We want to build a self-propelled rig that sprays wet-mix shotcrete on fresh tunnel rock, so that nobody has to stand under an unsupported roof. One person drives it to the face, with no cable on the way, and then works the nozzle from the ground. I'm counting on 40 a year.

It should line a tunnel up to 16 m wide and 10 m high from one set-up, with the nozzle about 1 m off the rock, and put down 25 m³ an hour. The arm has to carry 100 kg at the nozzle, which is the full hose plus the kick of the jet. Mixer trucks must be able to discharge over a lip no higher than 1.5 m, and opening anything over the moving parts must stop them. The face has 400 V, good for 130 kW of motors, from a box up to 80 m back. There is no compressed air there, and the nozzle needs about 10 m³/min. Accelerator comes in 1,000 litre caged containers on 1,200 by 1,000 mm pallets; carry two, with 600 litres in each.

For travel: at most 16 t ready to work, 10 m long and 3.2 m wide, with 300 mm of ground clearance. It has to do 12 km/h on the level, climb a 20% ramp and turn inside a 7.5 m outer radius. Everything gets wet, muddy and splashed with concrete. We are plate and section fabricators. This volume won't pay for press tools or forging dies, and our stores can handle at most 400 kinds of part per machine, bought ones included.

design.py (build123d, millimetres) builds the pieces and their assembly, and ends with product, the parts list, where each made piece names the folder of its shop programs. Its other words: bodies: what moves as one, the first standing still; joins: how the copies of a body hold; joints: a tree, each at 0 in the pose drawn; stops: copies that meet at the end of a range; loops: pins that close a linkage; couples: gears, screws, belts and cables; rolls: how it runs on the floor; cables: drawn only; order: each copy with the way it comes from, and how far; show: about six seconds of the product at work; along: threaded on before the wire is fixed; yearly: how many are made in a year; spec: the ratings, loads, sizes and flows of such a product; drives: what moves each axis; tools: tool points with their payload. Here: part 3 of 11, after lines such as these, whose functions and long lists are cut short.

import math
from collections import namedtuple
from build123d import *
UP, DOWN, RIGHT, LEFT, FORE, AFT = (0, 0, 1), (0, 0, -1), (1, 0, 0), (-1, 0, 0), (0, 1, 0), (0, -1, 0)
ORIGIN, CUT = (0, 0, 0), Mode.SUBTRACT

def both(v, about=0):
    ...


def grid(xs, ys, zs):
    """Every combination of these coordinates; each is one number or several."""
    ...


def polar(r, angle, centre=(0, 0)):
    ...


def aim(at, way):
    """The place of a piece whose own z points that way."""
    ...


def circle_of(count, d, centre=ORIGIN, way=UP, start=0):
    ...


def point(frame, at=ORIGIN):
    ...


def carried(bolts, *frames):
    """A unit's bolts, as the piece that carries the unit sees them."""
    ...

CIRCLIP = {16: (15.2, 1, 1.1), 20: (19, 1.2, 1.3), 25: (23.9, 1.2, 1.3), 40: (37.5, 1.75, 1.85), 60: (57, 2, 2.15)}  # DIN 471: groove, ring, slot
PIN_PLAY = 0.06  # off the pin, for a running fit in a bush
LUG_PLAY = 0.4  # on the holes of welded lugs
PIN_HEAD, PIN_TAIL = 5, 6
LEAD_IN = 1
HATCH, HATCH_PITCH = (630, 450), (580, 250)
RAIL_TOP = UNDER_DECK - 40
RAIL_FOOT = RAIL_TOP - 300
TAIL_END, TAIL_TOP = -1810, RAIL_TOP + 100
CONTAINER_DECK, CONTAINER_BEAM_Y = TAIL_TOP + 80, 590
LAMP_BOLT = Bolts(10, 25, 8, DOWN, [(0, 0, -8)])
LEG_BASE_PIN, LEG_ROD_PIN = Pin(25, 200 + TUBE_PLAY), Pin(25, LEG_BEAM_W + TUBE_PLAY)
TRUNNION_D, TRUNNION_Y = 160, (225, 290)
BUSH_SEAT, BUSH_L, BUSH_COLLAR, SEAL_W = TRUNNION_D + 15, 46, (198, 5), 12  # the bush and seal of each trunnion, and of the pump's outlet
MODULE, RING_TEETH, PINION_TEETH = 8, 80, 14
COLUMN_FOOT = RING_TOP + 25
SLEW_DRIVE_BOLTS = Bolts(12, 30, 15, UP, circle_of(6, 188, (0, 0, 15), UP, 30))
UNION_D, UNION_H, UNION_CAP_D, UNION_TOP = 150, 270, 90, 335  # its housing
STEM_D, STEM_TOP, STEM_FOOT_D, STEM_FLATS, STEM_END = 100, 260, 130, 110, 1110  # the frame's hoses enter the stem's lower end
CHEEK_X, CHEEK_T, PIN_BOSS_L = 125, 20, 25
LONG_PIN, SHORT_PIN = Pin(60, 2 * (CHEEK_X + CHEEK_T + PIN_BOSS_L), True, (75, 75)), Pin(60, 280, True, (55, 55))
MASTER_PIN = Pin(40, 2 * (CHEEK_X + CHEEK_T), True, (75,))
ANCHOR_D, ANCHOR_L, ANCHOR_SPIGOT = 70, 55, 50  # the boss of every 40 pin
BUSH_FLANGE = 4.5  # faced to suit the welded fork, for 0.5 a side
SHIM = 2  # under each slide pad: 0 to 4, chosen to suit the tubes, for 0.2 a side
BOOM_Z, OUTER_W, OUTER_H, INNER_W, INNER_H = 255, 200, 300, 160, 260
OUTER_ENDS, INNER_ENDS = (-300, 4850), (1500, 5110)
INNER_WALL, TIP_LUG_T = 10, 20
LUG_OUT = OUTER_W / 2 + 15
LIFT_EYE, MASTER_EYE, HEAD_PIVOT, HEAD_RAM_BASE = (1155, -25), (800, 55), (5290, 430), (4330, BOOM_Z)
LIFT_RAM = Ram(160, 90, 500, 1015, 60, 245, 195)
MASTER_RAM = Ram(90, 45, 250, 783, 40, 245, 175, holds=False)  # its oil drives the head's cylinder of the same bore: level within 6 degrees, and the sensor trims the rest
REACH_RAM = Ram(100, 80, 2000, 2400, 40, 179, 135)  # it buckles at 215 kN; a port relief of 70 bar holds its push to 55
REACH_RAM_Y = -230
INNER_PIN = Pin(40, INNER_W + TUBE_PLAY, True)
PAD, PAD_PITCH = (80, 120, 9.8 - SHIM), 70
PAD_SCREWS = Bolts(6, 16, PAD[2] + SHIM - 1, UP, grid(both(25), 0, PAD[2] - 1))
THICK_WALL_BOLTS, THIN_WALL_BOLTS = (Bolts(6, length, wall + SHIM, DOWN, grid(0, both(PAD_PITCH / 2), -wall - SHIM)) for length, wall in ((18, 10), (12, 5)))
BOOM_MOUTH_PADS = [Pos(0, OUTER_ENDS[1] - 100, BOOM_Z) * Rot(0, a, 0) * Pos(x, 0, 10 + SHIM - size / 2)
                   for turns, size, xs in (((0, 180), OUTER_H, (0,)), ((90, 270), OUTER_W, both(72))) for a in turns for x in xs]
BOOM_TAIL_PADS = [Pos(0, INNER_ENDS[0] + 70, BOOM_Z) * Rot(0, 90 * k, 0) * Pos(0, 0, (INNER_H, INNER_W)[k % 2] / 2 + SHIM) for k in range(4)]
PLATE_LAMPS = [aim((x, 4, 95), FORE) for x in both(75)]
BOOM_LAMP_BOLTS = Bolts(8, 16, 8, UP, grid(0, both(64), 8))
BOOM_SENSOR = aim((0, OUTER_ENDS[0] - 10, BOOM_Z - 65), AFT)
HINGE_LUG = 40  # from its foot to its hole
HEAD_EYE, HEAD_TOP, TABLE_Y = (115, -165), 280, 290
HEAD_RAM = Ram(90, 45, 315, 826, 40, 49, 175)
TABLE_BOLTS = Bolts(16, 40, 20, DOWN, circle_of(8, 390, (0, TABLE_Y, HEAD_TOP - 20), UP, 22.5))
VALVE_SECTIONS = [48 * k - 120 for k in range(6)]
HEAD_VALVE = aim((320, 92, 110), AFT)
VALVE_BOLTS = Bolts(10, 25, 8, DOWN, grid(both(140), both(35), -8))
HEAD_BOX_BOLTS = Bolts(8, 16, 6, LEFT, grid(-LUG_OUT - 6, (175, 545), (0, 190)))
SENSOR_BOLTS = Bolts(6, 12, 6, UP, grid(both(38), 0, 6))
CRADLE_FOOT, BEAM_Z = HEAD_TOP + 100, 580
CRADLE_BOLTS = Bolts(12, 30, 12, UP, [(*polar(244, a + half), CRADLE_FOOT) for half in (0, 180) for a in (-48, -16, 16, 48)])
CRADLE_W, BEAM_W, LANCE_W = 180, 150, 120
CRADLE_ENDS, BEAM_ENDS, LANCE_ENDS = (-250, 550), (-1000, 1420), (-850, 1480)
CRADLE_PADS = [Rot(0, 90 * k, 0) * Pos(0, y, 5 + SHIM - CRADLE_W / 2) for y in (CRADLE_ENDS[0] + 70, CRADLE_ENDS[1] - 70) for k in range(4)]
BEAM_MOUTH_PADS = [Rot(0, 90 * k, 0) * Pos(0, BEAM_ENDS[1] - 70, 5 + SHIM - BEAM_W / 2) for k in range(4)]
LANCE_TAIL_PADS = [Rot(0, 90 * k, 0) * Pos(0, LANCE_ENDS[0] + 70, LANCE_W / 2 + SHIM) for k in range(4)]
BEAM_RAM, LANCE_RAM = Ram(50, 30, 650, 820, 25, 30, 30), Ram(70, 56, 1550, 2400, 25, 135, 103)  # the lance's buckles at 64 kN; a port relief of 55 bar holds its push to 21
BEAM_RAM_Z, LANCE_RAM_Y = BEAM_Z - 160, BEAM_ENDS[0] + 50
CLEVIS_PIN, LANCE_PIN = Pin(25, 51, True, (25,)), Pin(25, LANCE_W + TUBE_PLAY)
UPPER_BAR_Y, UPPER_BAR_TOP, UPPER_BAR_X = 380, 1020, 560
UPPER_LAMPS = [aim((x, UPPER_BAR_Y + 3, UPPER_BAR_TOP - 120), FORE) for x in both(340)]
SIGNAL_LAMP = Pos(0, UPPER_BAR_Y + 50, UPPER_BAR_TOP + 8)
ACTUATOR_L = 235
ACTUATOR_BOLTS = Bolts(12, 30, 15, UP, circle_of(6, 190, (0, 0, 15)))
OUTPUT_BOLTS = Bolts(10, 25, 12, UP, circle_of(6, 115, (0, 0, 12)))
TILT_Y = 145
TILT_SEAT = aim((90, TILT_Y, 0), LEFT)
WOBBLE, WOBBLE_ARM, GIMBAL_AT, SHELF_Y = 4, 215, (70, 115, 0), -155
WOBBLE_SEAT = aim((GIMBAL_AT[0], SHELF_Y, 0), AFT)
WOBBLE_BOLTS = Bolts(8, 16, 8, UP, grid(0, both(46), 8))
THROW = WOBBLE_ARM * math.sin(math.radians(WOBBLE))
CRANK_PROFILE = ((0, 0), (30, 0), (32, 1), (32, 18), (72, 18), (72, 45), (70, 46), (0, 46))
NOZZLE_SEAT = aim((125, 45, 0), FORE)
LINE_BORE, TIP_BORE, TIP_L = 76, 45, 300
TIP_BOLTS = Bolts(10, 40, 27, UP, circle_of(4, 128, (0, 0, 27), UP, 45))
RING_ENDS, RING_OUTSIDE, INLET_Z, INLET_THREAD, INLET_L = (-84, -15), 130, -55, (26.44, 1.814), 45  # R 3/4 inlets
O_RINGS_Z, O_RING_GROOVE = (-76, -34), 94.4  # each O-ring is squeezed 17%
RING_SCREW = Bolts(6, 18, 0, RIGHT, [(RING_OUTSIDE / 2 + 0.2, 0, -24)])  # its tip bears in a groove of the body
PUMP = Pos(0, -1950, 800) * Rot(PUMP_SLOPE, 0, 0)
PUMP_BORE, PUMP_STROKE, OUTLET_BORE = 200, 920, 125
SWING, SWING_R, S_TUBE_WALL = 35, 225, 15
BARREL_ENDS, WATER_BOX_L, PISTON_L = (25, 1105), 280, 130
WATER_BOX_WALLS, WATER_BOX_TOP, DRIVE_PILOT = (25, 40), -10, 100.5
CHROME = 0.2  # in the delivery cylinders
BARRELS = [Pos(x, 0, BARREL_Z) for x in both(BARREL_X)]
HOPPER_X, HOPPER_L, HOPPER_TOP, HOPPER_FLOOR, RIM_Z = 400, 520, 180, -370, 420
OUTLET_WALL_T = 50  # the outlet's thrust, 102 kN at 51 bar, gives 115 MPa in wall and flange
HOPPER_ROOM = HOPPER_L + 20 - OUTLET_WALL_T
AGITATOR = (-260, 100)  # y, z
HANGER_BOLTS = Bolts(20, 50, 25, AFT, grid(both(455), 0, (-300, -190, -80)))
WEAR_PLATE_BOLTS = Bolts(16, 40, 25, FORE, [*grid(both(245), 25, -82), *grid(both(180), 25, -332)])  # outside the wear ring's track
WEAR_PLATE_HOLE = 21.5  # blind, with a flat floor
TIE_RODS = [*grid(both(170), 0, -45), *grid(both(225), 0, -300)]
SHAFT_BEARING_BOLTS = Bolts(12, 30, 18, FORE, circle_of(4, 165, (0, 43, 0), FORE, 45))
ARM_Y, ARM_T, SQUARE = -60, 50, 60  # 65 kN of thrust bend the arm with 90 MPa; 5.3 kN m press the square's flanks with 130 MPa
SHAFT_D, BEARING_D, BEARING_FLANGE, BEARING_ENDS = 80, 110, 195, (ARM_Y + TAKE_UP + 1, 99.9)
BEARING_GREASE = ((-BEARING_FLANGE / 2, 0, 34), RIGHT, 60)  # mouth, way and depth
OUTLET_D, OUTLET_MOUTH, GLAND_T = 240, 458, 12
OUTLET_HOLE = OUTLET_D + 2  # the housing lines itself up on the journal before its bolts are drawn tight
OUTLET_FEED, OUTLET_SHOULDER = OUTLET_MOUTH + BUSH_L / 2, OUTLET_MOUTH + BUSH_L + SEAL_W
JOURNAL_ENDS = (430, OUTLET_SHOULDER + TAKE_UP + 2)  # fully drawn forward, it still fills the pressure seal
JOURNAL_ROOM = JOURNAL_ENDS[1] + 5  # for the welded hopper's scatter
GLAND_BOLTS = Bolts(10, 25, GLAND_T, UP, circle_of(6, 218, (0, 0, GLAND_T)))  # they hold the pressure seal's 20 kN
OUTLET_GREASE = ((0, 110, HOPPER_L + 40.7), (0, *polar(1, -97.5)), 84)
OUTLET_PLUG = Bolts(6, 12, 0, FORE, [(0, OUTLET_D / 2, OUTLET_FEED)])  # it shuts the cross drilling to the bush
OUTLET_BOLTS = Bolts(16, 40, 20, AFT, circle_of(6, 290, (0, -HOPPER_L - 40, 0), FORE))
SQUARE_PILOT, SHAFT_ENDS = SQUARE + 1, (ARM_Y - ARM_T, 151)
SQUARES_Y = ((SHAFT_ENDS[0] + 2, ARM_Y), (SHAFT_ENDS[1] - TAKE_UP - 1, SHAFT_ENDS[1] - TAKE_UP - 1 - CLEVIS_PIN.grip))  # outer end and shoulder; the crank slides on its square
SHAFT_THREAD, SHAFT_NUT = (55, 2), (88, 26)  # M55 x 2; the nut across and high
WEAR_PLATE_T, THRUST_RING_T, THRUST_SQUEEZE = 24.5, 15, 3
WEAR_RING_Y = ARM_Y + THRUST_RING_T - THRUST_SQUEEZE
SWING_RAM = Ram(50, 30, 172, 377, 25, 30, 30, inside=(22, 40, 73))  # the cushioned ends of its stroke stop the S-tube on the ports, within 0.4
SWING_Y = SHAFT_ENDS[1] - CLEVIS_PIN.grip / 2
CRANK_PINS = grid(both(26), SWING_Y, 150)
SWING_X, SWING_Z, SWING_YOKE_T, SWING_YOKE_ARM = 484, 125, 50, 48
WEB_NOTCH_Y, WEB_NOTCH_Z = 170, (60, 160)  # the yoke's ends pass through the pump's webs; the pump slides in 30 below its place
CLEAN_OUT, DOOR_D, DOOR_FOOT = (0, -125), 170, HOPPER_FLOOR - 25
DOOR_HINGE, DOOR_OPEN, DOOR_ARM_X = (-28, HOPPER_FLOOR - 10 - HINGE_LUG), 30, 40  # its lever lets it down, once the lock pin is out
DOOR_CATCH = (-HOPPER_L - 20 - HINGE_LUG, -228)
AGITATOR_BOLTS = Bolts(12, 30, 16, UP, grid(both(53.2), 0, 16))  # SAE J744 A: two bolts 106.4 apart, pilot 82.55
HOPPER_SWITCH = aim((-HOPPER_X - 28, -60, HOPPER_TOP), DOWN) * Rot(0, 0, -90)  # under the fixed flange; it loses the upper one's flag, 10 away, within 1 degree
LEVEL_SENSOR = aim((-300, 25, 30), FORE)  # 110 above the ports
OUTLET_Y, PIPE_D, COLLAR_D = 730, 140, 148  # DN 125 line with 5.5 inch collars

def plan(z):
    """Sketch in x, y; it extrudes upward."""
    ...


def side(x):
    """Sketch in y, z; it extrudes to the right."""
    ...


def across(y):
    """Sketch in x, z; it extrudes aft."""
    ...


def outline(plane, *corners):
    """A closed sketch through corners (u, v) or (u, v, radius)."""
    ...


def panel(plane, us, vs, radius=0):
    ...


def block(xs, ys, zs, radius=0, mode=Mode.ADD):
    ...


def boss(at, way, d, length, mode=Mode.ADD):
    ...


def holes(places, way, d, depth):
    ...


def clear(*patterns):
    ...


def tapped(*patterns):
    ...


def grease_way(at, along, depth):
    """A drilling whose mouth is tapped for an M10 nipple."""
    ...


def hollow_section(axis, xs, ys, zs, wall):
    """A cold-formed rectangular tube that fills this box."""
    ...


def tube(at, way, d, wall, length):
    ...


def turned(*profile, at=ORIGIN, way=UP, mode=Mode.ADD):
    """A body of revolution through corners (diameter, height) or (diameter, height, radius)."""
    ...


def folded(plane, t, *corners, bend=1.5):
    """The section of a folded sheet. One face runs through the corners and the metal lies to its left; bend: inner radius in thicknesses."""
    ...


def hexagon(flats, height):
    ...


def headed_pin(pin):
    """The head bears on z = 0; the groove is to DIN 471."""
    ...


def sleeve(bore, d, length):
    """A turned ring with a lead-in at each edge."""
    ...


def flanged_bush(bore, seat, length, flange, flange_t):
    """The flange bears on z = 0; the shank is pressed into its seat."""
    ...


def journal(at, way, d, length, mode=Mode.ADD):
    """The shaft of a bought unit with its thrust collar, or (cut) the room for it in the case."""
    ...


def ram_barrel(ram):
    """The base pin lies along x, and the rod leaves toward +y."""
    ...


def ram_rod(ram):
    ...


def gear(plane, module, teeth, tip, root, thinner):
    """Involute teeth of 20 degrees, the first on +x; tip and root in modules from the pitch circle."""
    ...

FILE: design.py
def make_column_back():
    with BuildPart() as part:
        extrude(panel(across(-280), both(CHEEK_X), (COLUMN_FOOT, 1950)), amount=12)
        extrude(panel(across(-280), both(70), (1400, 1620), 60), amount=12, mode=CUT)  # hose way
    return part.part


def make_column_front():
    with BuildPart() as part:
        extrude(panel(across(215), both(CHEEK_X), (COLUMN_FOOT, 1540)), amount=12)
    return part.part


def make_column_rib():
    with BuildPart() as part:
        x = CHEEK_X + CHEEK_T
        extrude(outline(across(6), (x, COLUMN_FOOT), (310, COLUMN_FOOT), (310, COLUMN_FOOT + 20), (x + 20, 1540), (x, 1540)), amount=12)
    return part.part


def make_pin_boss():
    with BuildPart() as part:
        sleeve(LONG_PIN.d, 130, PIN_BOSS_L)
    return part.part


def make_slew_drive():
    with BuildPart() as part:
        turned((0, -20), (140, -20), (140, 0), (215, 0), (215, 15), (150, 15), (150, 130), (125, 140), (125, 190), (0, 190))
        block(both(48), both(48), (190, 290), 15)  # motor
        journal((0, 0, 80), DOWN, 60, 100, CUT)
        clear(SLEW_DRIVE_BOLTS)
        boss((0, 0, 290), UP, 56, 56)  # encoder
    return part.part


def make_slew_pinion():
    with BuildPart() as part:
        journal((0, 0, 80), DOWN, 60, 123)
        extrude(gear(plan(-98), MODULE, PINION_TEETH, 1, 1.25, 0.4), amount=55)
    return part.part


def make_rotary_union():
    """It turns with the column. Ten sealed ring grooves pass the boom's oil, and the slip ring on top its 24 V and CAN."""
    with BuildPart() as part:
        turned((0, -20), (140, -20), (140, 0), (215, 0), (215, 15), (UNION_D, 15), (UNION_D, UNION_H), (UNION_CAP_D, UNION_H), (UNION_CAP_D, UNION_TOP), (0, UNION_TOP))
        journal((0, 0, STEM_TOP), DOWN, STEM_D, STEM_TOP + 20, CUT)
        clear(SLEW_DRIVE_BOLTS)
    return part.part


def make_rotary_union_stem():
    """It stands still: its flats lie in the slew base's slot."""
    with BuildPart() as part:
        end = STEM_END - COLUMN_FOOT
        boss((0, 0, end), UP, STEM_FOOT_D, -end - 30)
        block(both(STEM_FLATS / 2), both(STEM_FOOT_D), (end, 0), mode=Mode.INTERSECT)
        journal((0, 0, STEM_TOP), DOWN, STEM_D, STEM_TOP + 30)
    return part.part


# ---- Main boom
def make_outer_boom():
    with BuildPart() as part:
        hollow_section("Y", both(OUTER_W / 2), OUTER_ENDS, both(OUTER_H / 2, BOOM_Z), 10)
        boss((-OUTER_W / 2, REACH_RAM_Y, BOOM_Z), RIGHT, ANCHOR_SPIGOT, OUTER_W, CUT)
        clear(*[carried(THICK_WALL_BOLTS, at) for at in BOOM_MOUTH_PADS])
    return part.part


def make_boom_lug():
    with BuildPart() as part:
        extrude(outline(side(0), (-150, 250, 20), (-95, -95, 85), (80, -95, 85), (260, 60, 200), (720, -10, 200), (1185, -150, 110), (1650, 80, 300), (2290, 95, 10), (2290, 250, 20)), amount=15)
        boss(ORIGIN, RIGHT, 120.4, 15, CUT)
        boss((0, *LIFT_EYE), RIGHT, SHORT_PIN.d + 1, 15, CUT)
        boss((0, *MASTER_EYE), RIGHT, ANCHOR_D + LUG_PLAY, 15, CUT)
    return part.part


def make_pivot_boss():
    with BuildPart() as part:
        sleeve(70, 120, 60)
    return part.part


def make_pivot_bush():
    with BuildPart() as part:
        flanged_bush(LONG_PIN.d, 70, 58, 100, BUSH_FLANGE)
    return part.part


def make_mouth_collar():
    with BuildPart() as part:
        extrude(panel(across(OUTER_ENDS[1] - 10), both(140), both(195, BOOM_Z), 20), amount=20)
        extrude(panel(across(OUTER_ENDS[1] - 10), both(OUTER_W / 2 + 0.2), both(OUTER_H / 2 + 0.2, BOOM_Z), 20), amount=20, mode=CUT)
    return part.part


def make_boom_tail_plate():
    """A second, turned over, is the head's front."""
    with BuildPart() as part:
        extrude(panel(across(OUTER_ENDS[0]), both(OUTER_W / 2 + 5), both(OUTER_H / 2 + 5, BOOM_Z), 20), amount=10)
        extrude(panel(across(OUTER_ENDS[0]), both(60), (BOOM_Z + 20, BOOM_Z + 120), 30), amount=10, mode=CUT)  # hose way
        tapped(carried(SENSOR_BOLTS, BOOM_SENSOR))
    return part.part


def make_lamp_bar():
    """Also the two edges of the containers' deck."""
    with BuildPart() as part:
        hollow_section("X", both(CONTAINER_BEAM_Y - 70), both(25), (0, 80), 4)
    return part.part


def make_lamp_plate():
    with BuildPart() as part:
        extrude(outline(across(4), (-180, 0), (180, 0), (180, 185, 10), (-180, 185, 10)), amount=8)
        holes(map(point, PLATE_LAMPS), AFT, 81, 8)
        tapped(carried(BOOM_LAMP_BOLTS, *PLATE_LAMPS))
    return part.part


def make_hose_guide():
    with BuildPart() as part:
        extrude(outline(across(4), (0, 255), (62, 255, 20), (62, 420, 20), (0, 420, 20)), amount=8)
        extrude(panel(across(4), (10, 52), (266, 410), 12), amount=8, mode=CUT)
    return part.part


def make_eye_lug():
    with BuildPart() as part:
        extrude(outline(Plane.XY, (-22, -HINGE_LUG), (22, -HINGE_LUG), (22, 22, 21), (-22, 22, 21)), amount=10)
        boss(ORIGIN, UP, 16.3, 10, CUT)
    return part.part


def make_inner_boom():
    with BuildPart() as part:
        hollow_section("Y", both(INNER_W / 2), INNER_ENDS, both(INNER_H / 2, BOOM_Z), INNER_WALL)
        boss((-INNER_W / 2, REACH_RAM_Y + REACH_RAM.closed, BOOM_Z), RIGHT, INNER_PIN.d + 0.25, INNER_W, CUT)
        boss((-INNER_W / 2, *HEAD_RAM_BASE), RIGHT, ANCHOR_SPIGOT, INNER_W, CUT)
        tapped(*[carried(PAD_SCREWS, at) for at in BOOM_TAIL_PADS])
    return part.part


def make_tip_lug():
    with BuildPart() as part:
        extrude(outline(side(0), (-410, -280, 15), (-185, -280, 10), (-170, -100, 60), (85, -85, 80), (85, 85, 80), (-260, 85, 80), (-410, -70, 15)), amount=TIP_LUG_T)
        boss(ORIGIN, RIGHT, 120.4, TIP_LUG_T, CUT)
    return part.part


def make_anchor_boss():
    with BuildPart() as part:
        bore, c, spigot = MASTER_PIN.d, LEAD_IN, ANCHOR_SPIGOT - 0.2  # a plate takes its body, a tube's wall its spigot
        turned((bore + 2 * c, 0), (ANCHOR_D - 2 * c, 0), (ANCHOR_D, c), (ANCHOR_D, ANCHOR_L - INNER_WALL), (spigot, ANCHOR_L - INNER_WALL), (spigot, ANCHOR_L), (bore + 2 * c, ANCHOR_L), (bore, ANCHOR_L - c), (bore, c))
    return part.part


def make_slide_pad():
    with BuildPart() as part:
        block(both(PAD[0] / 2), both(PAD[1] / 2), (0, PAD[2]))  # bolted through the wall in a mouth, screwed from its face on a tail
        tapped(THICK_WALL_BOLTS)
        for at in PAD_SCREWS.at:
            turned((0, 1), (15.44, 1), (6.6, -3.42), (6.6, -PAD[2]), (0, -PAD[2]), at=at, mode=CUT)  # ISO 10642 head, 1 below the face
    return part.part


def make_pad_screw():
    with BuildPart() as part:
        turned((0, 0), (13.44, 0), (6, -3.72), (6, -16), (0, -16))
        extrude(outline(plan(-2.5), *[polar(2.3, 60 * k) for k in range(6)]), amount=4, mode=CUT)
    return part.part


def make_pad_shim():
    with BuildPart() as part:
        block(both(PAD[0] / 2), both(PAD[1] / 2), (-SHIM, 0), 2)
        clear(THIN_WALL_BOLTS, PAD_SCREWS)
    return part.part


def make_reach_barrel():
    with BuildPart() as part:
        ram_barrel(REACH_RAM)
    return part.part


def make_reach_rod():
    with BuildPart() as part:
        ram_rod(REACH_RAM)
    return part.part


def make_head_barrel():
    with BuildPart() as part:
        ram_barrel(HEAD_RAM)
    return part.part


def make_head_rod():
    with BuildPart() as part:
        ram_rod(HEAD_RAM)
    return part.part


def make_inner_boom_pin():
    with BuildPart() as part:
        headed_pin(INNER_PIN)
    return part.part


def make_lift_barrel():
    with BuildPart() as part:
        ram_barrel(LIFT_RAM)
    return part.part


def make_lift_rod():
    with BuildPart() as part:
        ram_rod(LIFT_RAM)
    return part.part


def make_levelling_barrel():
    with BuildPart() as part:
        ram_barrel(MASTER_RAM)
    return part.part


def make_levelling_rod():
    with BuildPart() as part:
        ram_rod(MASTER_RAM)
    return part.part


def make_column_pin():
    with BuildPart() as part:
        headed_pin(LONG_PIN)
    return part.part


def make_levelling_pin():
    """For the levelling cylinder's two ends, the head cylinder's rod and the reach cylinder's base."""
    with BuildPart() as part:
        headed_pin(MASTER_PIN)
    return part.part


def make_boom_pin():
    with BuildPart() as part:
        headed_pin(SHORT_PIN)
    return part.part


def make_pin_stop():
    """One more keeps the side door on its hinge pins."""
    with BuildPart() as part:
        block(both(25), (-18, -0.5), (-PIN_HEAD, 0), 2)  # the flat of a pin's head lies against it
    return part.part


def make_boom_lamp():
    with BuildPart() as part:
        turned((0, -45), (60, -45), (80, -25), (80, 8), (0, 8))
        block(both(55), both(76), (0, 8), 15)
        block(both(55), both(50), (8, 45), 15)
        clear(BOOM_LAMP_BOLTS)
    return part.part


# ---- Head
def make_head_cheek():
    with BuildPart() as part:
        extrude(outline(side(0), (10, HEAD_TOP - 20), (-100, 0, 85), (60, -235, 60), (220, -235, 60), (590, -60, 20), (590, HEAD_TOP - 20)), amount=10)
        extrude(panel(side(0), (255, 465), (35, 155), 30), amount=10, mode=CUT)
        boss(ORIGIN, RIGHT, SHORT_PIN.d + 1, 10, CUT)
        boss((0, *HEAD_EYE), RIGHT, ANCHOR_D + LUG_PLAY, 10, CUT)
        tapped(carried(HEAD_BOX_BOLTS, Pos(LUG_OUT, 0, 0)))
    return part.part


def make_head_table():
    with BuildPart() as part:
        tube((0, TABLE_Y, HEAD_TOP), DOWN, 630, 240, 20)
        clear(TABLE_BOLTS)
    return part.part


def make_head_valve_plate():
    with BuildPart() as part:
        extrude(outline(across(100), (LUG_OUT, -60), (520, -60, 15), (520, 300, 15), (330, 300, 15), (290, HEAD_TOP - 30), (LUG_OUT, HEAD_TOP - 30)), amount=8)
        clear(carried(VALVE_BOLTS, HEAD_VALVE))
    return part.part


def make_valve_bank():
    with BuildPart() as part:
        block(both(165), both(55), (0, 90), 5)
        for x in VALVE_SECTIONS:
            block(both(21, x), (55, 130), (15, 75), 4)  # coil
        holes(grid(VALVE_SECTIONS, both(10), 90), DOWN, 12, 12)
        tapped(VALVE_BOLTS)
    return part.part


def make_head_junction_box():
    with BuildPart() as part:
        extrude(panel(side(-LUG_OUT - 6), (160, 560), (-20, 210), 8), amount=6)
        extrude(panel(side(-LUG_OUT - 125), (195, 525), (-190, 230), 10), amount=119)
        clear(HEAD_BOX_BOLTS)
    return part.part


def make_inclination_sensor():
    with BuildPart() as part:
        block(both(46), both(25), (0, 6), 6)
        block(both(27), both(25), (6, 32), 4)
        clear(SENSOR_BOLTS)
    return part.part


def make_turntable_case():
    with BuildPart() as part:
        turned((150, 0), (560, 0), (560, 50), (430, 50), (430, 60), (445, 60), (445, 72), (150, 72), at=(0, TABLE_Y, HEAD_TOP))
        boss((-150, TABLE_Y - 335, HEAD_TOP + 42), RIGHT, 80, 400)  # worm and motor
        block(both(130), (TABLE_Y - 335, TABLE_Y - 240), (HEAD_TOP + 4, HEAD_TOP + 48))
        tapped(TABLE_BOLTS)
    return part.part


def make_turntable_ring():
    with BuildPart() as part:
        turned((430.1, 50.05), (540, 50.05), (540, 88), (430.1, 88), (430.1, 72.05), (445.1, 72.05), (445.1, 59.95), (430.1, 59.95), at=(0, 0, HEAD_TOP))
        tapped(CRADLE_BOLTS)
    return part.part


# ---- Upper boom
def make_cradle_base():
    with BuildPart() as part:
        tube((0, 0, CRADLE_FOOT), DOWN, 560, 205, 12)
        clear(CRADLE_BOLTS)
    return part.part


def make_cradle_skirt():
    with BuildPart() as part:
        top = BEAM_Z - CRADLE_W / math.sqrt(2) + 110
        extrude(outline(side(0), (-245, CRADLE_FOOT), (200, CRADLE_FOOT), (430, top - 20), (430, top), (-245, top)), amount=8)
        holes(grid(0, both(PAD_PITCH / 2, CRADLE_ENDS[0] + 70), BEAM_Z - 114), RIGHT, 42, 8)  # for the socket on the pads' bolts
    return part.part


def make_cradle_tube():
    with BuildPart() as part:
        hollow_section("Y", both(CRADLE_W / 2), CRADLE_ENDS, both(CRADLE_W / 2), 5)
        clear(*[carried(THIN_WALL_BOLTS, at) for at in CRADLE_PADS])
    return part.part


def make_cradle_collar():
    with BuildPart() as part:
        front = across(CRADLE_ENDS[1] + 10)
        extrude(outline(front, (0, 150, 20), (-150, 0, 20), (-45, -200, 15), (45, -200, 15), (150, 0, 20)), amount=10)
        extrude(outline(front, *[(*polar(122, 90 * k), 5) for k in range(4)]), amount=10, mode=CUT)
    return part.part


def make_clevis_lug():
    with BuildPart() as part:
        extrude(outline(side(0), (-HINGE_LUG, -27), (27, -27, 26), (27, 27, 26), (-HINGE_LUG, 27)), amount=10)
        boss(ORIGIN, RIGHT, CLEVIS_PIN.d + 0.3, 10, CUT)
    return part.part


def make_lamp_yoke():
    with BuildPart() as part:
        ridge, x, top = BEAM_Z + CRADLE_W / math.sqrt(2), UPPER_BAR_X, UPPER_BAR_TOP
        half = [(100, ridge - 100), (150, 760, 30), (x - 50, 760, 10), (x - 50, 800, 10), (x - 110, 810, 10), (x - 110, 900, 20), (x, top - 15), (x, top)]
        extrude(outline(across(UPPER_BAR_Y + 3), (0, ridge), *half, *[(-c[0], *c[1:]) for c in half[::-1]]), amount=8)
        extrude(panel(across(UPPER_BAR_Y + 3), both(210), (820, top - 60), 40), amount=8, mode=CUT)
        holes(map(point, UPPER_LAMPS), AFT, 81, 8)
        tapped(carried(BOOM_LAMP_BOLTS, *UPPER_LAMPS))
    return part.part


def make_lamp_roof():
    with BuildPart() as part:
        block(both(UPPER_BAR_X), (UPPER_BAR_Y - 30, UPPER_BAR_Y + 100), (UPPER_BAR_TOP, UPPER_BAR_TOP + 8), 15)
        clear(carried(LAMP_BOLT, SIGNAL_LAMP))
    return part.part


def make_signal_lamp():
    with BuildPart() as part:
        turned((0, 0), (80, 0), (80, 20), (70, 20), (70, 75, 30), (0, 75))
        tapped(LAMP_BOLT)
    return part.part

def make_beam():
    with BuildPart() as part:
        hollow_section("Y", both(BEAM_W / 2), BEAM_ENDS, both(BEAM_W / 2), 5)
        boss((-BEAM_W / 2, LANCE_RAM_Y, 0), RIGHT, LEG_ROD_PIN.d + 0.25, BEAM_W, CUT)
        clear(*[carried(THIN_WALL_BOLTS, at) for at in BEAM_MOUTH_PADS])
    return part.part


def make_beam_tail_plate():
    with BuildPart() as part:
        extrude(outline(across(BEAM_ENDS[0]), (0, 118, 15), (-118, 0, 15), (-40, -192, 10), (40, -192, 10), (118, 0, 15)), amount=10)
        boss((30, BEAM_ENDS[0], 30), AFT, 44, 10, CUT)  # hose way
    return part.part


def make_lance():
    with BuildPart() as part:
        hollow_section("Y", both(LANCE_W / 2), LANCE_ENDS, both(LANCE_W / 2), 6)
        boss((-LANCE_W / 2, LANCE_RAM_Y + LANCE_RAM.closed, 0), RIGHT, LANCE_PIN.d + 0.25, LANCE_W, CUT)
        tapped(*[carried(PAD_SCREWS, at) for at in LANCE_TAIL_PADS])
    return part.part


def make_lance_flange():
    with BuildPart() as part:
        tube(ORIGIN, DOWN, 230, 84.75, 15)
        tapped(ACTUATOR_BOLTS)
    return part.part


def make_beam_barrel():
    with BuildPart() as part:
        ram_barrel(BEAM_RAM)
    return part.part


def make_beam_rod():
    with BuildPart() as part:
        ram_rod(BEAM_RAM)
    return part.part


def make_lance_barrel():
    with BuildPart() as part:
        ram_barrel(LANCE_RAM)
    return part.part


def make_lance_rod():
    with BuildPart() as part:
        ram_rod(LANCE_RAM)
    return part.part


def make_clevis_pin():
    with BuildPart() as part:
        headed_pin(CLEVIS_PIN)
    return part.part


def make_lance_pin():
    with BuildPart() as part:
        headed_pin(LANCE_PIN)
    return part.part


# ---- Nozzle head
def make_rotary_actuator():
    with BuildPart() as part:
        turned((0, -6), (60, -6), (60, 0), (220, 0), (220, 15), (140, 15), (140, ACTUATOR_L - 26), (0, ACTUATOR_L - 26))
        block(both(25), (65, 95), (70, 150))
        journal((0, 0, 40), UP, 90, ACTUATOR_L - 66, CUT)
        clear(ACTUATOR_BOLTS)
    return part.part


def make_rotary_actuator_output():
    with BuildPart() as part:
        journal((0, 0, 40 - ACTUATOR_L), UP, 90, ACTUATOR_L - 40)
        turned((0, -25), (140, -25), (140, 0), (60, 0), (60, 6), (0, 6))
        tapped(OUTPUT_BOLTS)
    return part.part


def make_wrist_flange():
    with BuildPart() as part:
        extrude(outline(across(12), (-85, -85, 80), (112, -85, 5), (112, 85, 5), (-85, 85, 80)), amount=12)
        boss(ORIGIN, FORE, 60.5, 12, CUT)
        clear(carried(OUTPUT_BOLTS, aim(ORIGIN, FORE)))
    return part.part


def make_wrist_cheek():
    with BuildPart() as part:
        extrude(outline(side(90), (12, -80), (TILT_Y, -125, 60), (TILT_Y + 120, -95, 70), (TILT_Y + 120, 95, 70), (TILT_Y, 125, 60), (12, 80)), amount=15)
        boss(point(TILT_SEAT), RIGHT, 60.5, 15, CUT)
        tapped(carried(ACTUATOR_BOLTS, TILT_SEAT))
    return part.part


def make_holder_plate():
    with BuildPart() as part:
        extrude(outline(side(0), (SHELF_Y - 8, -65, 5), (0, -85, 60), (148, -45, 20), (148, 45, 20), (0, 85, 60), (SHELF_Y - 8, 65, 5)), amount=12)
        boss(ORIGIN, RIGHT, 60.5, 12, CUT)
        clear(carried(OUTPUT_BOLTS, aim(ORIGIN, RIGHT)))
    return part.part


def make_wobble_shelf():
    with BuildPart() as part:
        extrude(outline(across(SHELF_Y + 12), (12, -62), (110, -62, 20), (110, 62, 20), (12, 62)), amount=12)
        boss(point(WOBBLE_SEAT), FORE, 40.5, 12, CUT)
        tapped(carried(WOBBLE_BOLTS, WOBBLE_SEAT))
    return part.part


def make_gimbal_post():
    with BuildPart() as part:
        d, (groove, _, slot), foot = 25 - PIN_PLAY, CIRCLIP[25], 12 - GIMBAL_AT[0]
        turned((0, foot), (44, foot), (44, -25.2), (d, -25.2), (d, 25.2), (groove, 25.2), (groove, 25.2 + slot), (d, 25.2 + slot), (d, 30), (d - 2, 31), (0, 31))
    return part.part


def make_gimbal_block():
    with BuildPart() as part:
        block(both(25), both(22), both(45))
        boss((-25, 0, 0), RIGHT, 25, 50, CUT)
        boss((0, 0, -45), UP, 10, 90, CUT)  # M10 from each end
    return part.part


def make_yoke_strap():
    with BuildPart() as part:
        block(both(22), (40 - WOBBLE_ARM, 45), (0, 10))
        boss(ORIGIN, UP, 12, 10, CUT)
    return part.part


def make_yoke_tail():
    with BuildPart() as part:
        extrude(panel(across(40 - WOBBLE_ARM), both(25), both(62), 5), amount=12)
        boss((0, 40 - WOBBLE_ARM, 0), AFT, 12, 12, CUT)  # M12
    return part.part


def make_nozzle_collar():
    with BuildPart() as part:
        extrude(outline(across(57), (-28, -65, 5), (125, -85, 30), (207, -80, 70), (207, 80, 70), (125, 85, 30), (-28, 65, 5)), amount=12)
        boss(point(NOZZLE_SEAT), FORE, 92.5, 12, CUT)
        clear(carried(TIP_BOLTS, NOZZLE_SEAT))
    return part.part


def make_shoulder_screw():
    with BuildPart() as part:
        turned((0, -16), (10, -16), (10, 0), (11.96, 0), (11.96, 12), (18, 12), (18, 21), (0, 21))
        extrude(outline(plan(16), *[polar(3.5, 60 * k) for k in range(6)]), amount=5, mode=CUT)
    return part.part


def make_ball_stud():
    with BuildPart() as part:
        Sphere(10.97)
        boss(ORIGIN, DOWN, 12, 40)
        extrude(outline(plan(-28), *[polar(11, 60 * k) for k in range(6)]), amount=6)
    return part.part


def make_ball_socket():
    with BuildPart() as part:
        boss((0, 0, -5), UP, 30.06, 18)
        Sphere(11.02, mode=CUT)
    return part.part


def make_wobble_motor():
    with BuildPart() as part:
        turned((0, -6), (40, -6), (40, 0), (63, 0), (63, 115), (0, 115))
        block(both(32), both(58), (0, 8), 25)
        journal((0, 0, 50), DOWN, 16, 56, CUT)
        clear(WOBBLE_BOLTS)
    return part.part


def make_wobble_motor_shaft():
    with BuildPart() as part:
        journal((0, 0, 50), DOWN, 15.98, 82)
        boss((-8, 0, -24), RIGHT, 6.2, 16, CUT)
    return part.part


def make_wobble_crank():
    with BuildPart() as part:
        turned(*CRANK_PROFILE)
        turned((0, 0), (16, 0), (16, 18), (0, 22.7), mode=CUT)
        turned((0, 0), (30, 0), (30, 19), (0, 27.9), at=(0, -THROW, 46), way=DOWN, mode=CUT)  # the ball joint's seat
        boss((-20, 0, 9), RIGHT, 6, 40, CUT)  # M6; a screw from each side enters the cross hole of the motor's shaft
    return part.part


def make_nozzle_body():
    with BuildPart() as part:
        turned((LINE_BORE, -135), (97, -135), (97, -120), (89, -120), (89, -96), (98, -96), (100, -94), (100, -70), (88, -70), (88, -40), (100, -40), (100, -15), (155, -15), (155, 0),
               (92, 0), (92, 12), (LINE_BORE, 12))  # the tail takes a 3 inch line coupling
        for a, b in (*[both(2.3, z) for z in O_RINGS_Z], both(3.2, RING_SCREW.at[0][2])):
            turned((O_RING_GROOVE, a), (104, a), (104, b), (O_RING_GROOVE, b), mode=CUT)
        for k in range(8):  # air and accelerator enter here
            boss((0, 0, INLET_Z), (*polar(1, 22.5 + 45 * k), 0), 8, 50, CUT)
        tapped(TIP_BOLTS)
    return part.part


def make_injection_ring():
    with BuildPart() as part:
        sleeve(100.2, RING_OUTSIDE, RING_ENDS[1] - RING_ENDS[0])  # with its screw out it slides back, and bares the chamber for cleaning
        boss((0, -RING_OUTSIDE / 2, INLET_Z - RING_ENDS[0]), FORE, INLET_THREAD[0], RING_OUTSIDE, CUT)
        tapped(carried(RING_SCREW, Pos(0, 0, -RING_ENDS[0])))
    return part.part


def make_nozzle_o_ring():
    with BuildPart() as part:
        Torus((O_RING_GROOVE + 3.5) / 2, 3.5 / 2)
    return part.part


def make_inlet_valve():
    with BuildPart() as part:
        hexagon(32, 22)
        turned((0, -13), (INLET_THREAD[0], -13), (INLET_THREAD[0], 22), (25, 22), (25, INLET_L), (0, INLET_L))
        boss((0, 0, -13), UP, 20, INLET_L + 13, CUT)
    return part.part


def make_nozzle_tip():
    with BuildPart() as part:
        turned((LINE_BORE, 0), (155, 0), (155, 15), (100, 15), (60, TIP_L), (TIP_BORE, TIP_L), (TIP_BORE, 140))
        clear(TIP_BOLTS)
    return part.part


# ---- Concrete pump
def make_pump_web():
    with BuildPart() as part:
        foot, head = point(PUMP, (0, 25, -350))[1:], point(PUMP, (0, 25, 190))[1:]
        low, high = WEB_NOTCH_Z
        notch = [(*point(PUMP, (0, y, z))[1:], radius) for y, z, radius in ((25, high, 0), (WEB_NOTCH_Y, high, 15), (WEB_NOTCH_Y, low, 40), (25, low, 0))]
        extrude(outline(side(0), foot, (-1700, foot[1]), (-700, RAIL_FOOT + 30), (-420, RAIL_FOOT + 30), (-420, TAIL_TOP - 20), (-1800, TAIL_TOP - 20), (-1800, RAIL_TOP - 15), head, *notch), amount=10)
        extrude(outline(side(0), (-1650, 640, 80), (-1100, 805, 75), (-1100, 990, 75), (-1650, 990, 80)), amount=10, mode=CUT)
    return part.part


def make_pump_hanger():
    with BuildPart() as part:
        extrude(panel(across(45), both(45, 455), (-340, -40)), amount=20)
        tapped(HANGER_BOLTS)
    return part.part


def make_swing_yoke():
    """Welded across the hopper's front wall: it ties both swing cylinders' lugs to each other and to the shaft's bearing. 35 kN give it 135 MPa."""
    with BuildPart() as part:
        seat, edge = SWING_X + HINGE_LUG, HOPPER_X + 20.5
        out = seat + SWING_YOKE_ARM
        half = [(edge, 25), (edge, 0), (out - 30, 0, 20), (out, 50, 20), (out, SWING_Y + 40, 20), (seat, SWING_Y + 40), (seat, 78, 18)]
        extrude(outline(plan(SWING_Z - SWING_YOKE_T / 2), *half, *[(-c[0], *c[1:]) for c in half[::-1]]), amount=SWING_YOKE_T)
    return part.part


def make_hopper_front_wall():
    with BuildPart() as part:
        half = [(310, HOPPER_FLOOR - 20), (495, -340, 10), (495, -30, 10), (HOPPER_X + 20, 30), (HOPPER_X + 20, HOPPER_TOP)]
        extrude(outline(across(25), *half, *[(-c[0], *c[1:]) for c in half[::-1]]), amount=25)
        holes(map(point, BARRELS), FORE, PUMP_BORE + 12, 25)  # the port seals' seats
        boss(ORIGIN, FORE, BEARING_D + 0.4, 25, CUT)
        boss(point(LEVEL_SENSOR), AFT, 18, 25, CUT)  # M18 x 1
        holes(TIE_RODS, FORE, 20, 25)
        clear(HANGER_BOLTS, WEAR_PLATE_BOLTS)
        tapped(SHAFT_BEARING_BOLTS)
    return part.part


def hopper_side(way):
    wall = [(HOPPER_X, HOPPER_TOP), (HOPPER_X, 20), (290, -170), (290, HOPPER_FLOOR)]
    extrude(folded(across(0), 6, *[(way * x, z) for x, z in wall[::way]], bend=2.5), amount=HOPPER_ROOM)
    extrude(outline(side(-500), (0, HOPPER_FLOOR), (-230, HOPPER_FLOOR, 25), (-HOPPER_ROOM, -240), (-HOPPER_ROOM, 200), (0, 200)), amount=1000, mode=Mode.INTERSECT)
    boss((0, *AGITATOR), (way, 0, 0), 60, 500, CUT)


def make_hopper_left_side():
    with BuildPart() as part:
        hopper_side(-1)
    return part.part


def make_hopper_right_side():
    with BuildPart() as part:
        hopper_side(1)
    return part.part


def make_hopper_floor():
    with BuildPart() as part:
        extrude(folded(side(-305), 10, (0, HOPPER_FLOOR), (-230, HOPPER_FLOOR), (4.5 - HOPPER_ROOM, -242.2), bend=2.5), amount=610)
        boss((*CLEAN_OUT, HOPPER_FLOOR), DOWN, 130, 10, CUT)
    return part.part


def make_hopper_rear_wall():
    with BuildPart() as part:
        half = [(312, -260, 10), (312, -180), (HOPPER_X + 20, 10), (HOPPER_X + 20, HOPPER_TOP)]
        extrude(outline(across(-HOPPER_ROOM), *half, *[(-c[0], *c[1:]) for c in half[::-1]]), amount=OUTLET_WALL_T)
        boss((0, -HOPPER_ROOM, 0), AFT, OUTLET_HOLE, OUTLET_WALL_T, CUT)
        holes(OUTLET_BOLTS.at, FORE, OUTLET_BOLTS.size, OUTLET_BOLTS.grip + 28)
    return part.part


def make_hopper_flange():
    with BuildPart() as part:
        block(both(HOPPER_X + 40), (-HOPPER_L - 50, 40), (0, 10), 10)
        block(both(HOPPER_X - 5), (5 - HOPPER_L, 0), (0, 10), 10, CUT)  # flush with the front wall, to let the S-tube in
        tapped(carried(SENSOR_BOLTS, Pos(0, 0, -HOPPER_TOP) * HOPPER_SWITCH))
    return part.part


def make_agitator_pad():
    with BuildPart() as part:
        block(both(95), both(60), (-15, 0), 30)
        boss(ORIGIN, DOWN, 83, 15, CUT)  # SAE A pilot
        tapped(AGITATOR_BOLTS)
    return part.part


def make_barrel_seat():
    with BuildPart() as part:
        tube(ORIGIN, UP, 244.5, 12, 10)
    return part.part


def make_clean_out_gasket():
    with BuildPart() as part:
        tube((*CLEAN_OUT, DOOR_FOOT + 10), UP, DOOR_D, 20, 7)  # closed-cell foam, squeezed 29%
    return part.part


def make_clean_out_door():
    with BuildPart() as part:
        boss((*CLEAN_OUT, DOOR_FOOT), UP, DOOR_D, 10)
    return part.part


def door_knuckle():
    """The hinge end of the door's lever; its heel meets the front wall's lower edge when the door is open."""
    y, z = DOOR_HINGE
    heel = [point(Pos(0, y, z) * Rot(-DOOR_OPEN, 0, 0), (0, along - y, HOPPER_FLOOR - 20 - z))[1:] for along in (-5, 20)]
    return (y - 25, DOOR_FOOT), (y, z + 22), *heel, (heel[1][0] - 5, z - 22, 8), (y - 30, z - 22, 30), (y - 80, DOOR_FOOT - 25, 30)


def make_clean_out_lever():
    with BuildPart() as part:
        z, (y, eye) = DOOR_FOOT, DOOR_CATCH
        extrude(outline(side(DOOR_ARM_X), *door_knuckle(), (-262, z - 25, 40), (-545, -290, 40), (-770, -266), (-770, -246), (y - 24, -260, 8), (y - 24, eye + 22, 21), (y + 22, eye + 22, 21),
                        (y + 22, -262, 8), (-255, z, 20)), amount=10)
        holes([(DOOR_ARM_X, *DOOR_HINGE), (DOOR_ARM_X, *DOOR_CATCH)], RIGHT, 16.3, 10)
    return part.part


def make_clean_out_grip():
    with BuildPart() as part:
        boss((20, -785, -256), RIGHT, 30, 130)
    return part.part


def make_lock_pin():
    with BuildPart() as part:
        turned((0, -35), (14, -35), (15.95, -34), (15.95, 0), (26, 0), (26, 8), (20, 12), (20, 24), (42, 30), (42, 40, 4), (0, 40))
    return part.part


def make_wear_plate():
    with BuildPart() as part:
        extrude(panel(across(0), both(275), (-358, -56), 25), amount=WEAR_PLATE_T)
        holes(map(point, BARRELS), AFT, PUMP_BORE, 25)
        holes([(x, 0, z) for x, _, z in WEAR_PLATE_BOLTS.at], AFT, WEAR_PLATE_BOLTS.size, WEAR_PLATE_HOLE)
    return part.part


def s_curve(wall):
    """Sections of the S-tube from its inlet to its outlet, wall outside the passage."""
    sections = []
    for k in range(9):
        ease = (1 + math.cos(math.pi * k / 8)) / 2
        with BuildSketch(across(SHAFT_ENDS[0] - (JOURNAL_ENDS[0] + SHAFT_ENDS[0]) * k / 8)) as section:
            with Locations((0, -SWING_R * ease)):
                Circle((OUTLET_BORE + (PUMP_BORE - OUTLET_BORE) * ease) / 2 + wall)
        sections.append(section.sketch)
    return sections


def make_s_tube():
    with BuildPart() as part:
        loft(s_curve(S_TUBE_WALL))
        loft(s_curve(0), mode=CUT)
    return part.part


def make_s_tube_arm():
    with BuildPart() as part:
        extrude(outline(across(ARM_Y), (-62, 65, 55), (-130, -SWING_R), (130, -SWING_R), (62, 65, 55)), amount=ARM_T)
        boss((0, ARM_Y, -SWING_R), AFT, 276, ARM_T)
        boss((0, ARM_Y, -SWING_R), AFT, PUMP_BORE, ARM_T, CUT)
        boss((0, ARM_Y, 0), AFT, SQUARE_PILOT, ARM_T, CUT)
        extrude(panel(across(ARM_Y), both(SQUARE / 2), both(SQUARE / 2), 3), amount=ARM_T, mode=CUT)
    return part.part


def make_wear_ring_seat():
    with BuildPart() as part:
        sleeve(245, 265, 24)
    return part.part


def make_s_tube_journal():
    with BuildPart() as part:
        sleeve(OUTLET_BORE, TRUNNION_D - 0.1, JOURNAL_ENDS[1] - JOURNAL_ENDS[0])
    return part.part


def make_thrust_ring():
    with BuildPart() as part:
        tube(ORIGIN, UP, 244, 20, THRUST_RING_T)  # squeezed 20%, it presses the wear ring on the plate
    return part.part


def make_wear_ring():
    with BuildPart() as part:
        sleeve(PUMP_BORE, 244.8, -WEAR_RING_Y - WEAR_PLATE_T)
    return part.part


def valve_shaft_end(k):
    """Corners of the wet (0) or the dry end: tip, thread, relief and the square's blank."""
    (thread, pitch), d, way, square = SHAFT_THREAD, SHAFT_D - PIN_PLAY, 2 * k - 1, SQUARES_Y[k][0]
    tip, core, relief = SHAFT_ENDS[k] + way * (SHAFT_NUT[1] + pitch), thread - 1.5 * pitch, square + way * 2 * pitch
    return [(0, tip), (core, tip), (thread, tip - way * 1.5), (thread, relief), (core, relief), (core, square), (d - 2 * LEAD_IN, square), (d, square - way * LEAD_IN)]


def make_valve_shaft():
    with BuildPart() as part:
        turned(*valve_shaft_end(0), *valve_shaft_end(1)[::-1])
        for end, shoulder in SQUARES_Y:
            with Locations((0, 0, (end + shoulder) / 2)), PolarLocations((SQUARE - PIN_PLAY) / 2 + 10, 4):
                Box(20, 70, abs(end - shoulder), mode=CUT)
    return part.part


def make_shaft_bearing():
    with BuildPart() as part:
        (wet, dry), seal = BEARING_ENDS, SHAFT_D + 15  # two seals at the wet end; the steel crank bears on the greased dry end with 8 MPa
        turned((seal + 2, wet), (BEARING_D - 2, wet), (BEARING_D, wet + 1), (BEARING_D, 25), (BEARING_FLANGE, 25), (BEARING_FLANGE, 43), (130, 43), (130, dry), (SHAFT_D + 2, dry),
               (SHAFT_D, dry - 1), (SHAFT_D, wet + 18), (seal, wet + 18), (seal, wet + 1))
        clear(carried(SHAFT_BEARING_BOLTS, aim(ORIGIN, FORE).inverse()))
        grease_way(*BEARING_GREASE)
    return part.part


def make_shaft_seal():
    with BuildPart() as part:
        tube(ORIGIN, UP, SHAFT_D + 15, (15 + PIN_PLAY) / 2, 8)  # both lips face the concrete: fresh grease lifts and flushes them
    return part.part


def make_crank_plate():
    with BuildPart() as part:
        extrude(outline(across(0), (-65, -65, 60), (65, -65, 60), (58, 180, 28), (-58, 180, 28)), amount=10)
        extrude(panel(across(0), both(SQUARE / 2 + 0.15), both(SQUARE / 2 + 0.15), 3), amount=10, mode=CUT)
        holes([(x, 0, z) for x, _, z in CRANK_PINS], AFT, CLEVIS_PIN.d + 0.3, 10)
    return part.part


def make_crank_hub():
    with BuildPart() as part:
        length = CLEVIS_PIN.grip - 20
        turned((SQUARE_PILOT, 0), (110, 0), (112, LEAD_IN), (112, length - LEAD_IN), (110, length), (SQUARE_PILOT, length))
        block(both(SQUARE / 2), both(SQUARE / 2), (0, length), 3, CUT)
    return part.part


def make_shaft_nut():
    """One clamps the S-tube's arm on the shaft's shoulder; the other, on the crank, sets the wear ring's preload. Each carries about 65 kN."""
    with BuildPart() as part:
        d, height = SHAFT_NUT
        sleeve(SHAFT_THREAD[0], d, height)
        with Locations((0, 0, height)), PolarLocations(d / 2, 4):
            Box(7, 8, 2 * (height - 6), mode=CUT)  # for a hook spanner
        holes(circle_of(4, 72, (0, 0, height), UP, 45), DOWN, 5, 4)  # the sockets of its locking screws
    return part.part


def make_swing_barrel():
    with BuildPart() as part:
        ram_barrel(SWING_RAM)
    return part.part


def make_swing_rod():
    with BuildPart() as part:
        ram_rod(SWING_RAM)
    return part.part


def make_outlet_housing():
    with BuildPart() as part:
        mouth, c, land = OUTLET_MOUTH, LEAD_IN, TRUNNION_D + 1
        turned((BUSH_SEAT + 2 * c, mouth), (OUTLET_D - 2 * c, mouth), (OUTLET_D, mouth + c), (OUTLET_D, HOPPER_L + 40), (200, HOPPER_L + 40), (200, 620), (COLLAR_D, 646), (140, 646),
               (140, OUTLET_Y - 16), (COLLAR_D, OUTLET_Y - 16), (COLLAR_D, OUTLET_Y), (OUTLET_BORE, OUTLET_Y), (OUTLET_BORE, JOURNAL_ROOM), (land, JOURNAL_ROOM), (land, OUTLET_SHOULDER),
               (BUSH_SEAT, OUTLET_SHOULDER), (BUSH_SEAT, mouth + c))  # it ends in a 5.5 inch line collar
        grease_way(*OUTLET_GREASE)
        holes(OUTLET_PLUG.at, AFT, 5, 35)
        holes(OUTLET_PLUG.at, AFT, OUTLET_PLUG.size, 14)
        tapped(carried(GLAND_BOLTS, aim((0, 0, mouth), DOWN)))
    return part.part


def make_outlet_gland():
    """Bolted on the housing's mouth, it clamps the bush's collar and closes the front seal's groove."""
    with BuildPart() as part:
        (collar, deep), lip, out = BUSH_COLLAR, TRUNNION_D + 1, OUTLET_D - 2
        floor = deep + SEAL_W
        turned((collar + 0.2, 0), (out, 0), (out, GLAND_T - LEAD_IN), (out - 2 * LEAD_IN, GLAND_T), (190, GLAND_T), (190, floor + 3), (186, floor + 5), (lip, floor + 5), (lip, floor),
               (BUSH_SEAT, floor), (BUSH_SEAT, deep + LEAD_IN), (BUSH_SEAT + LEAD_IN, deep), (collar + 0.2, deep))
        clear(GLAND_BOLTS)
    return part.part


def make_outlet_flange():
    with BuildPart() as part:
        tube((0, -HOPPER_L - 20, 0), AFT, OUTLET_D + 100.4, 50, 20)
        clear(OUTLET_BOLTS)
    return part.part


def make_outlet_seal():
    """Two more seal the rear axle's trunnions."""
    with BuildPart() as part:
        turned((TRUNNION_D - 2.4, 0), (BUSH_SEAT, 0), (BUSH_SEAT, SEAL_W), (TRUNNION_D, SEAL_W), (TRUNNION_D, SEAL_W / 2))  # its lip is squeezed 13%
    return part.part


def make_port_seal():
    with BuildPart() as part:
        tube((0, -2, 0), FORE, PUMP_BORE + 12, 6, 29)  # squeezed 14% between wear plate and cylinder
    return part.part


def make_delivery_cylinder():
    with BuildPart() as part:
        tube((0, BARREL_ENDS[0], 0), FORE, PUMP_BORE + 20, 10 - CHROME, BARREL_ENDS[1] - BARREL_ENDS[0])  # the bore is honed over size and hard chromed back to it
    return part.part


def water_box_wall(y, t):
    extrude(panel(across(y), both(HATCH[0] / 2), (-350, WATER_BOX_TOP), 10), amount=t)
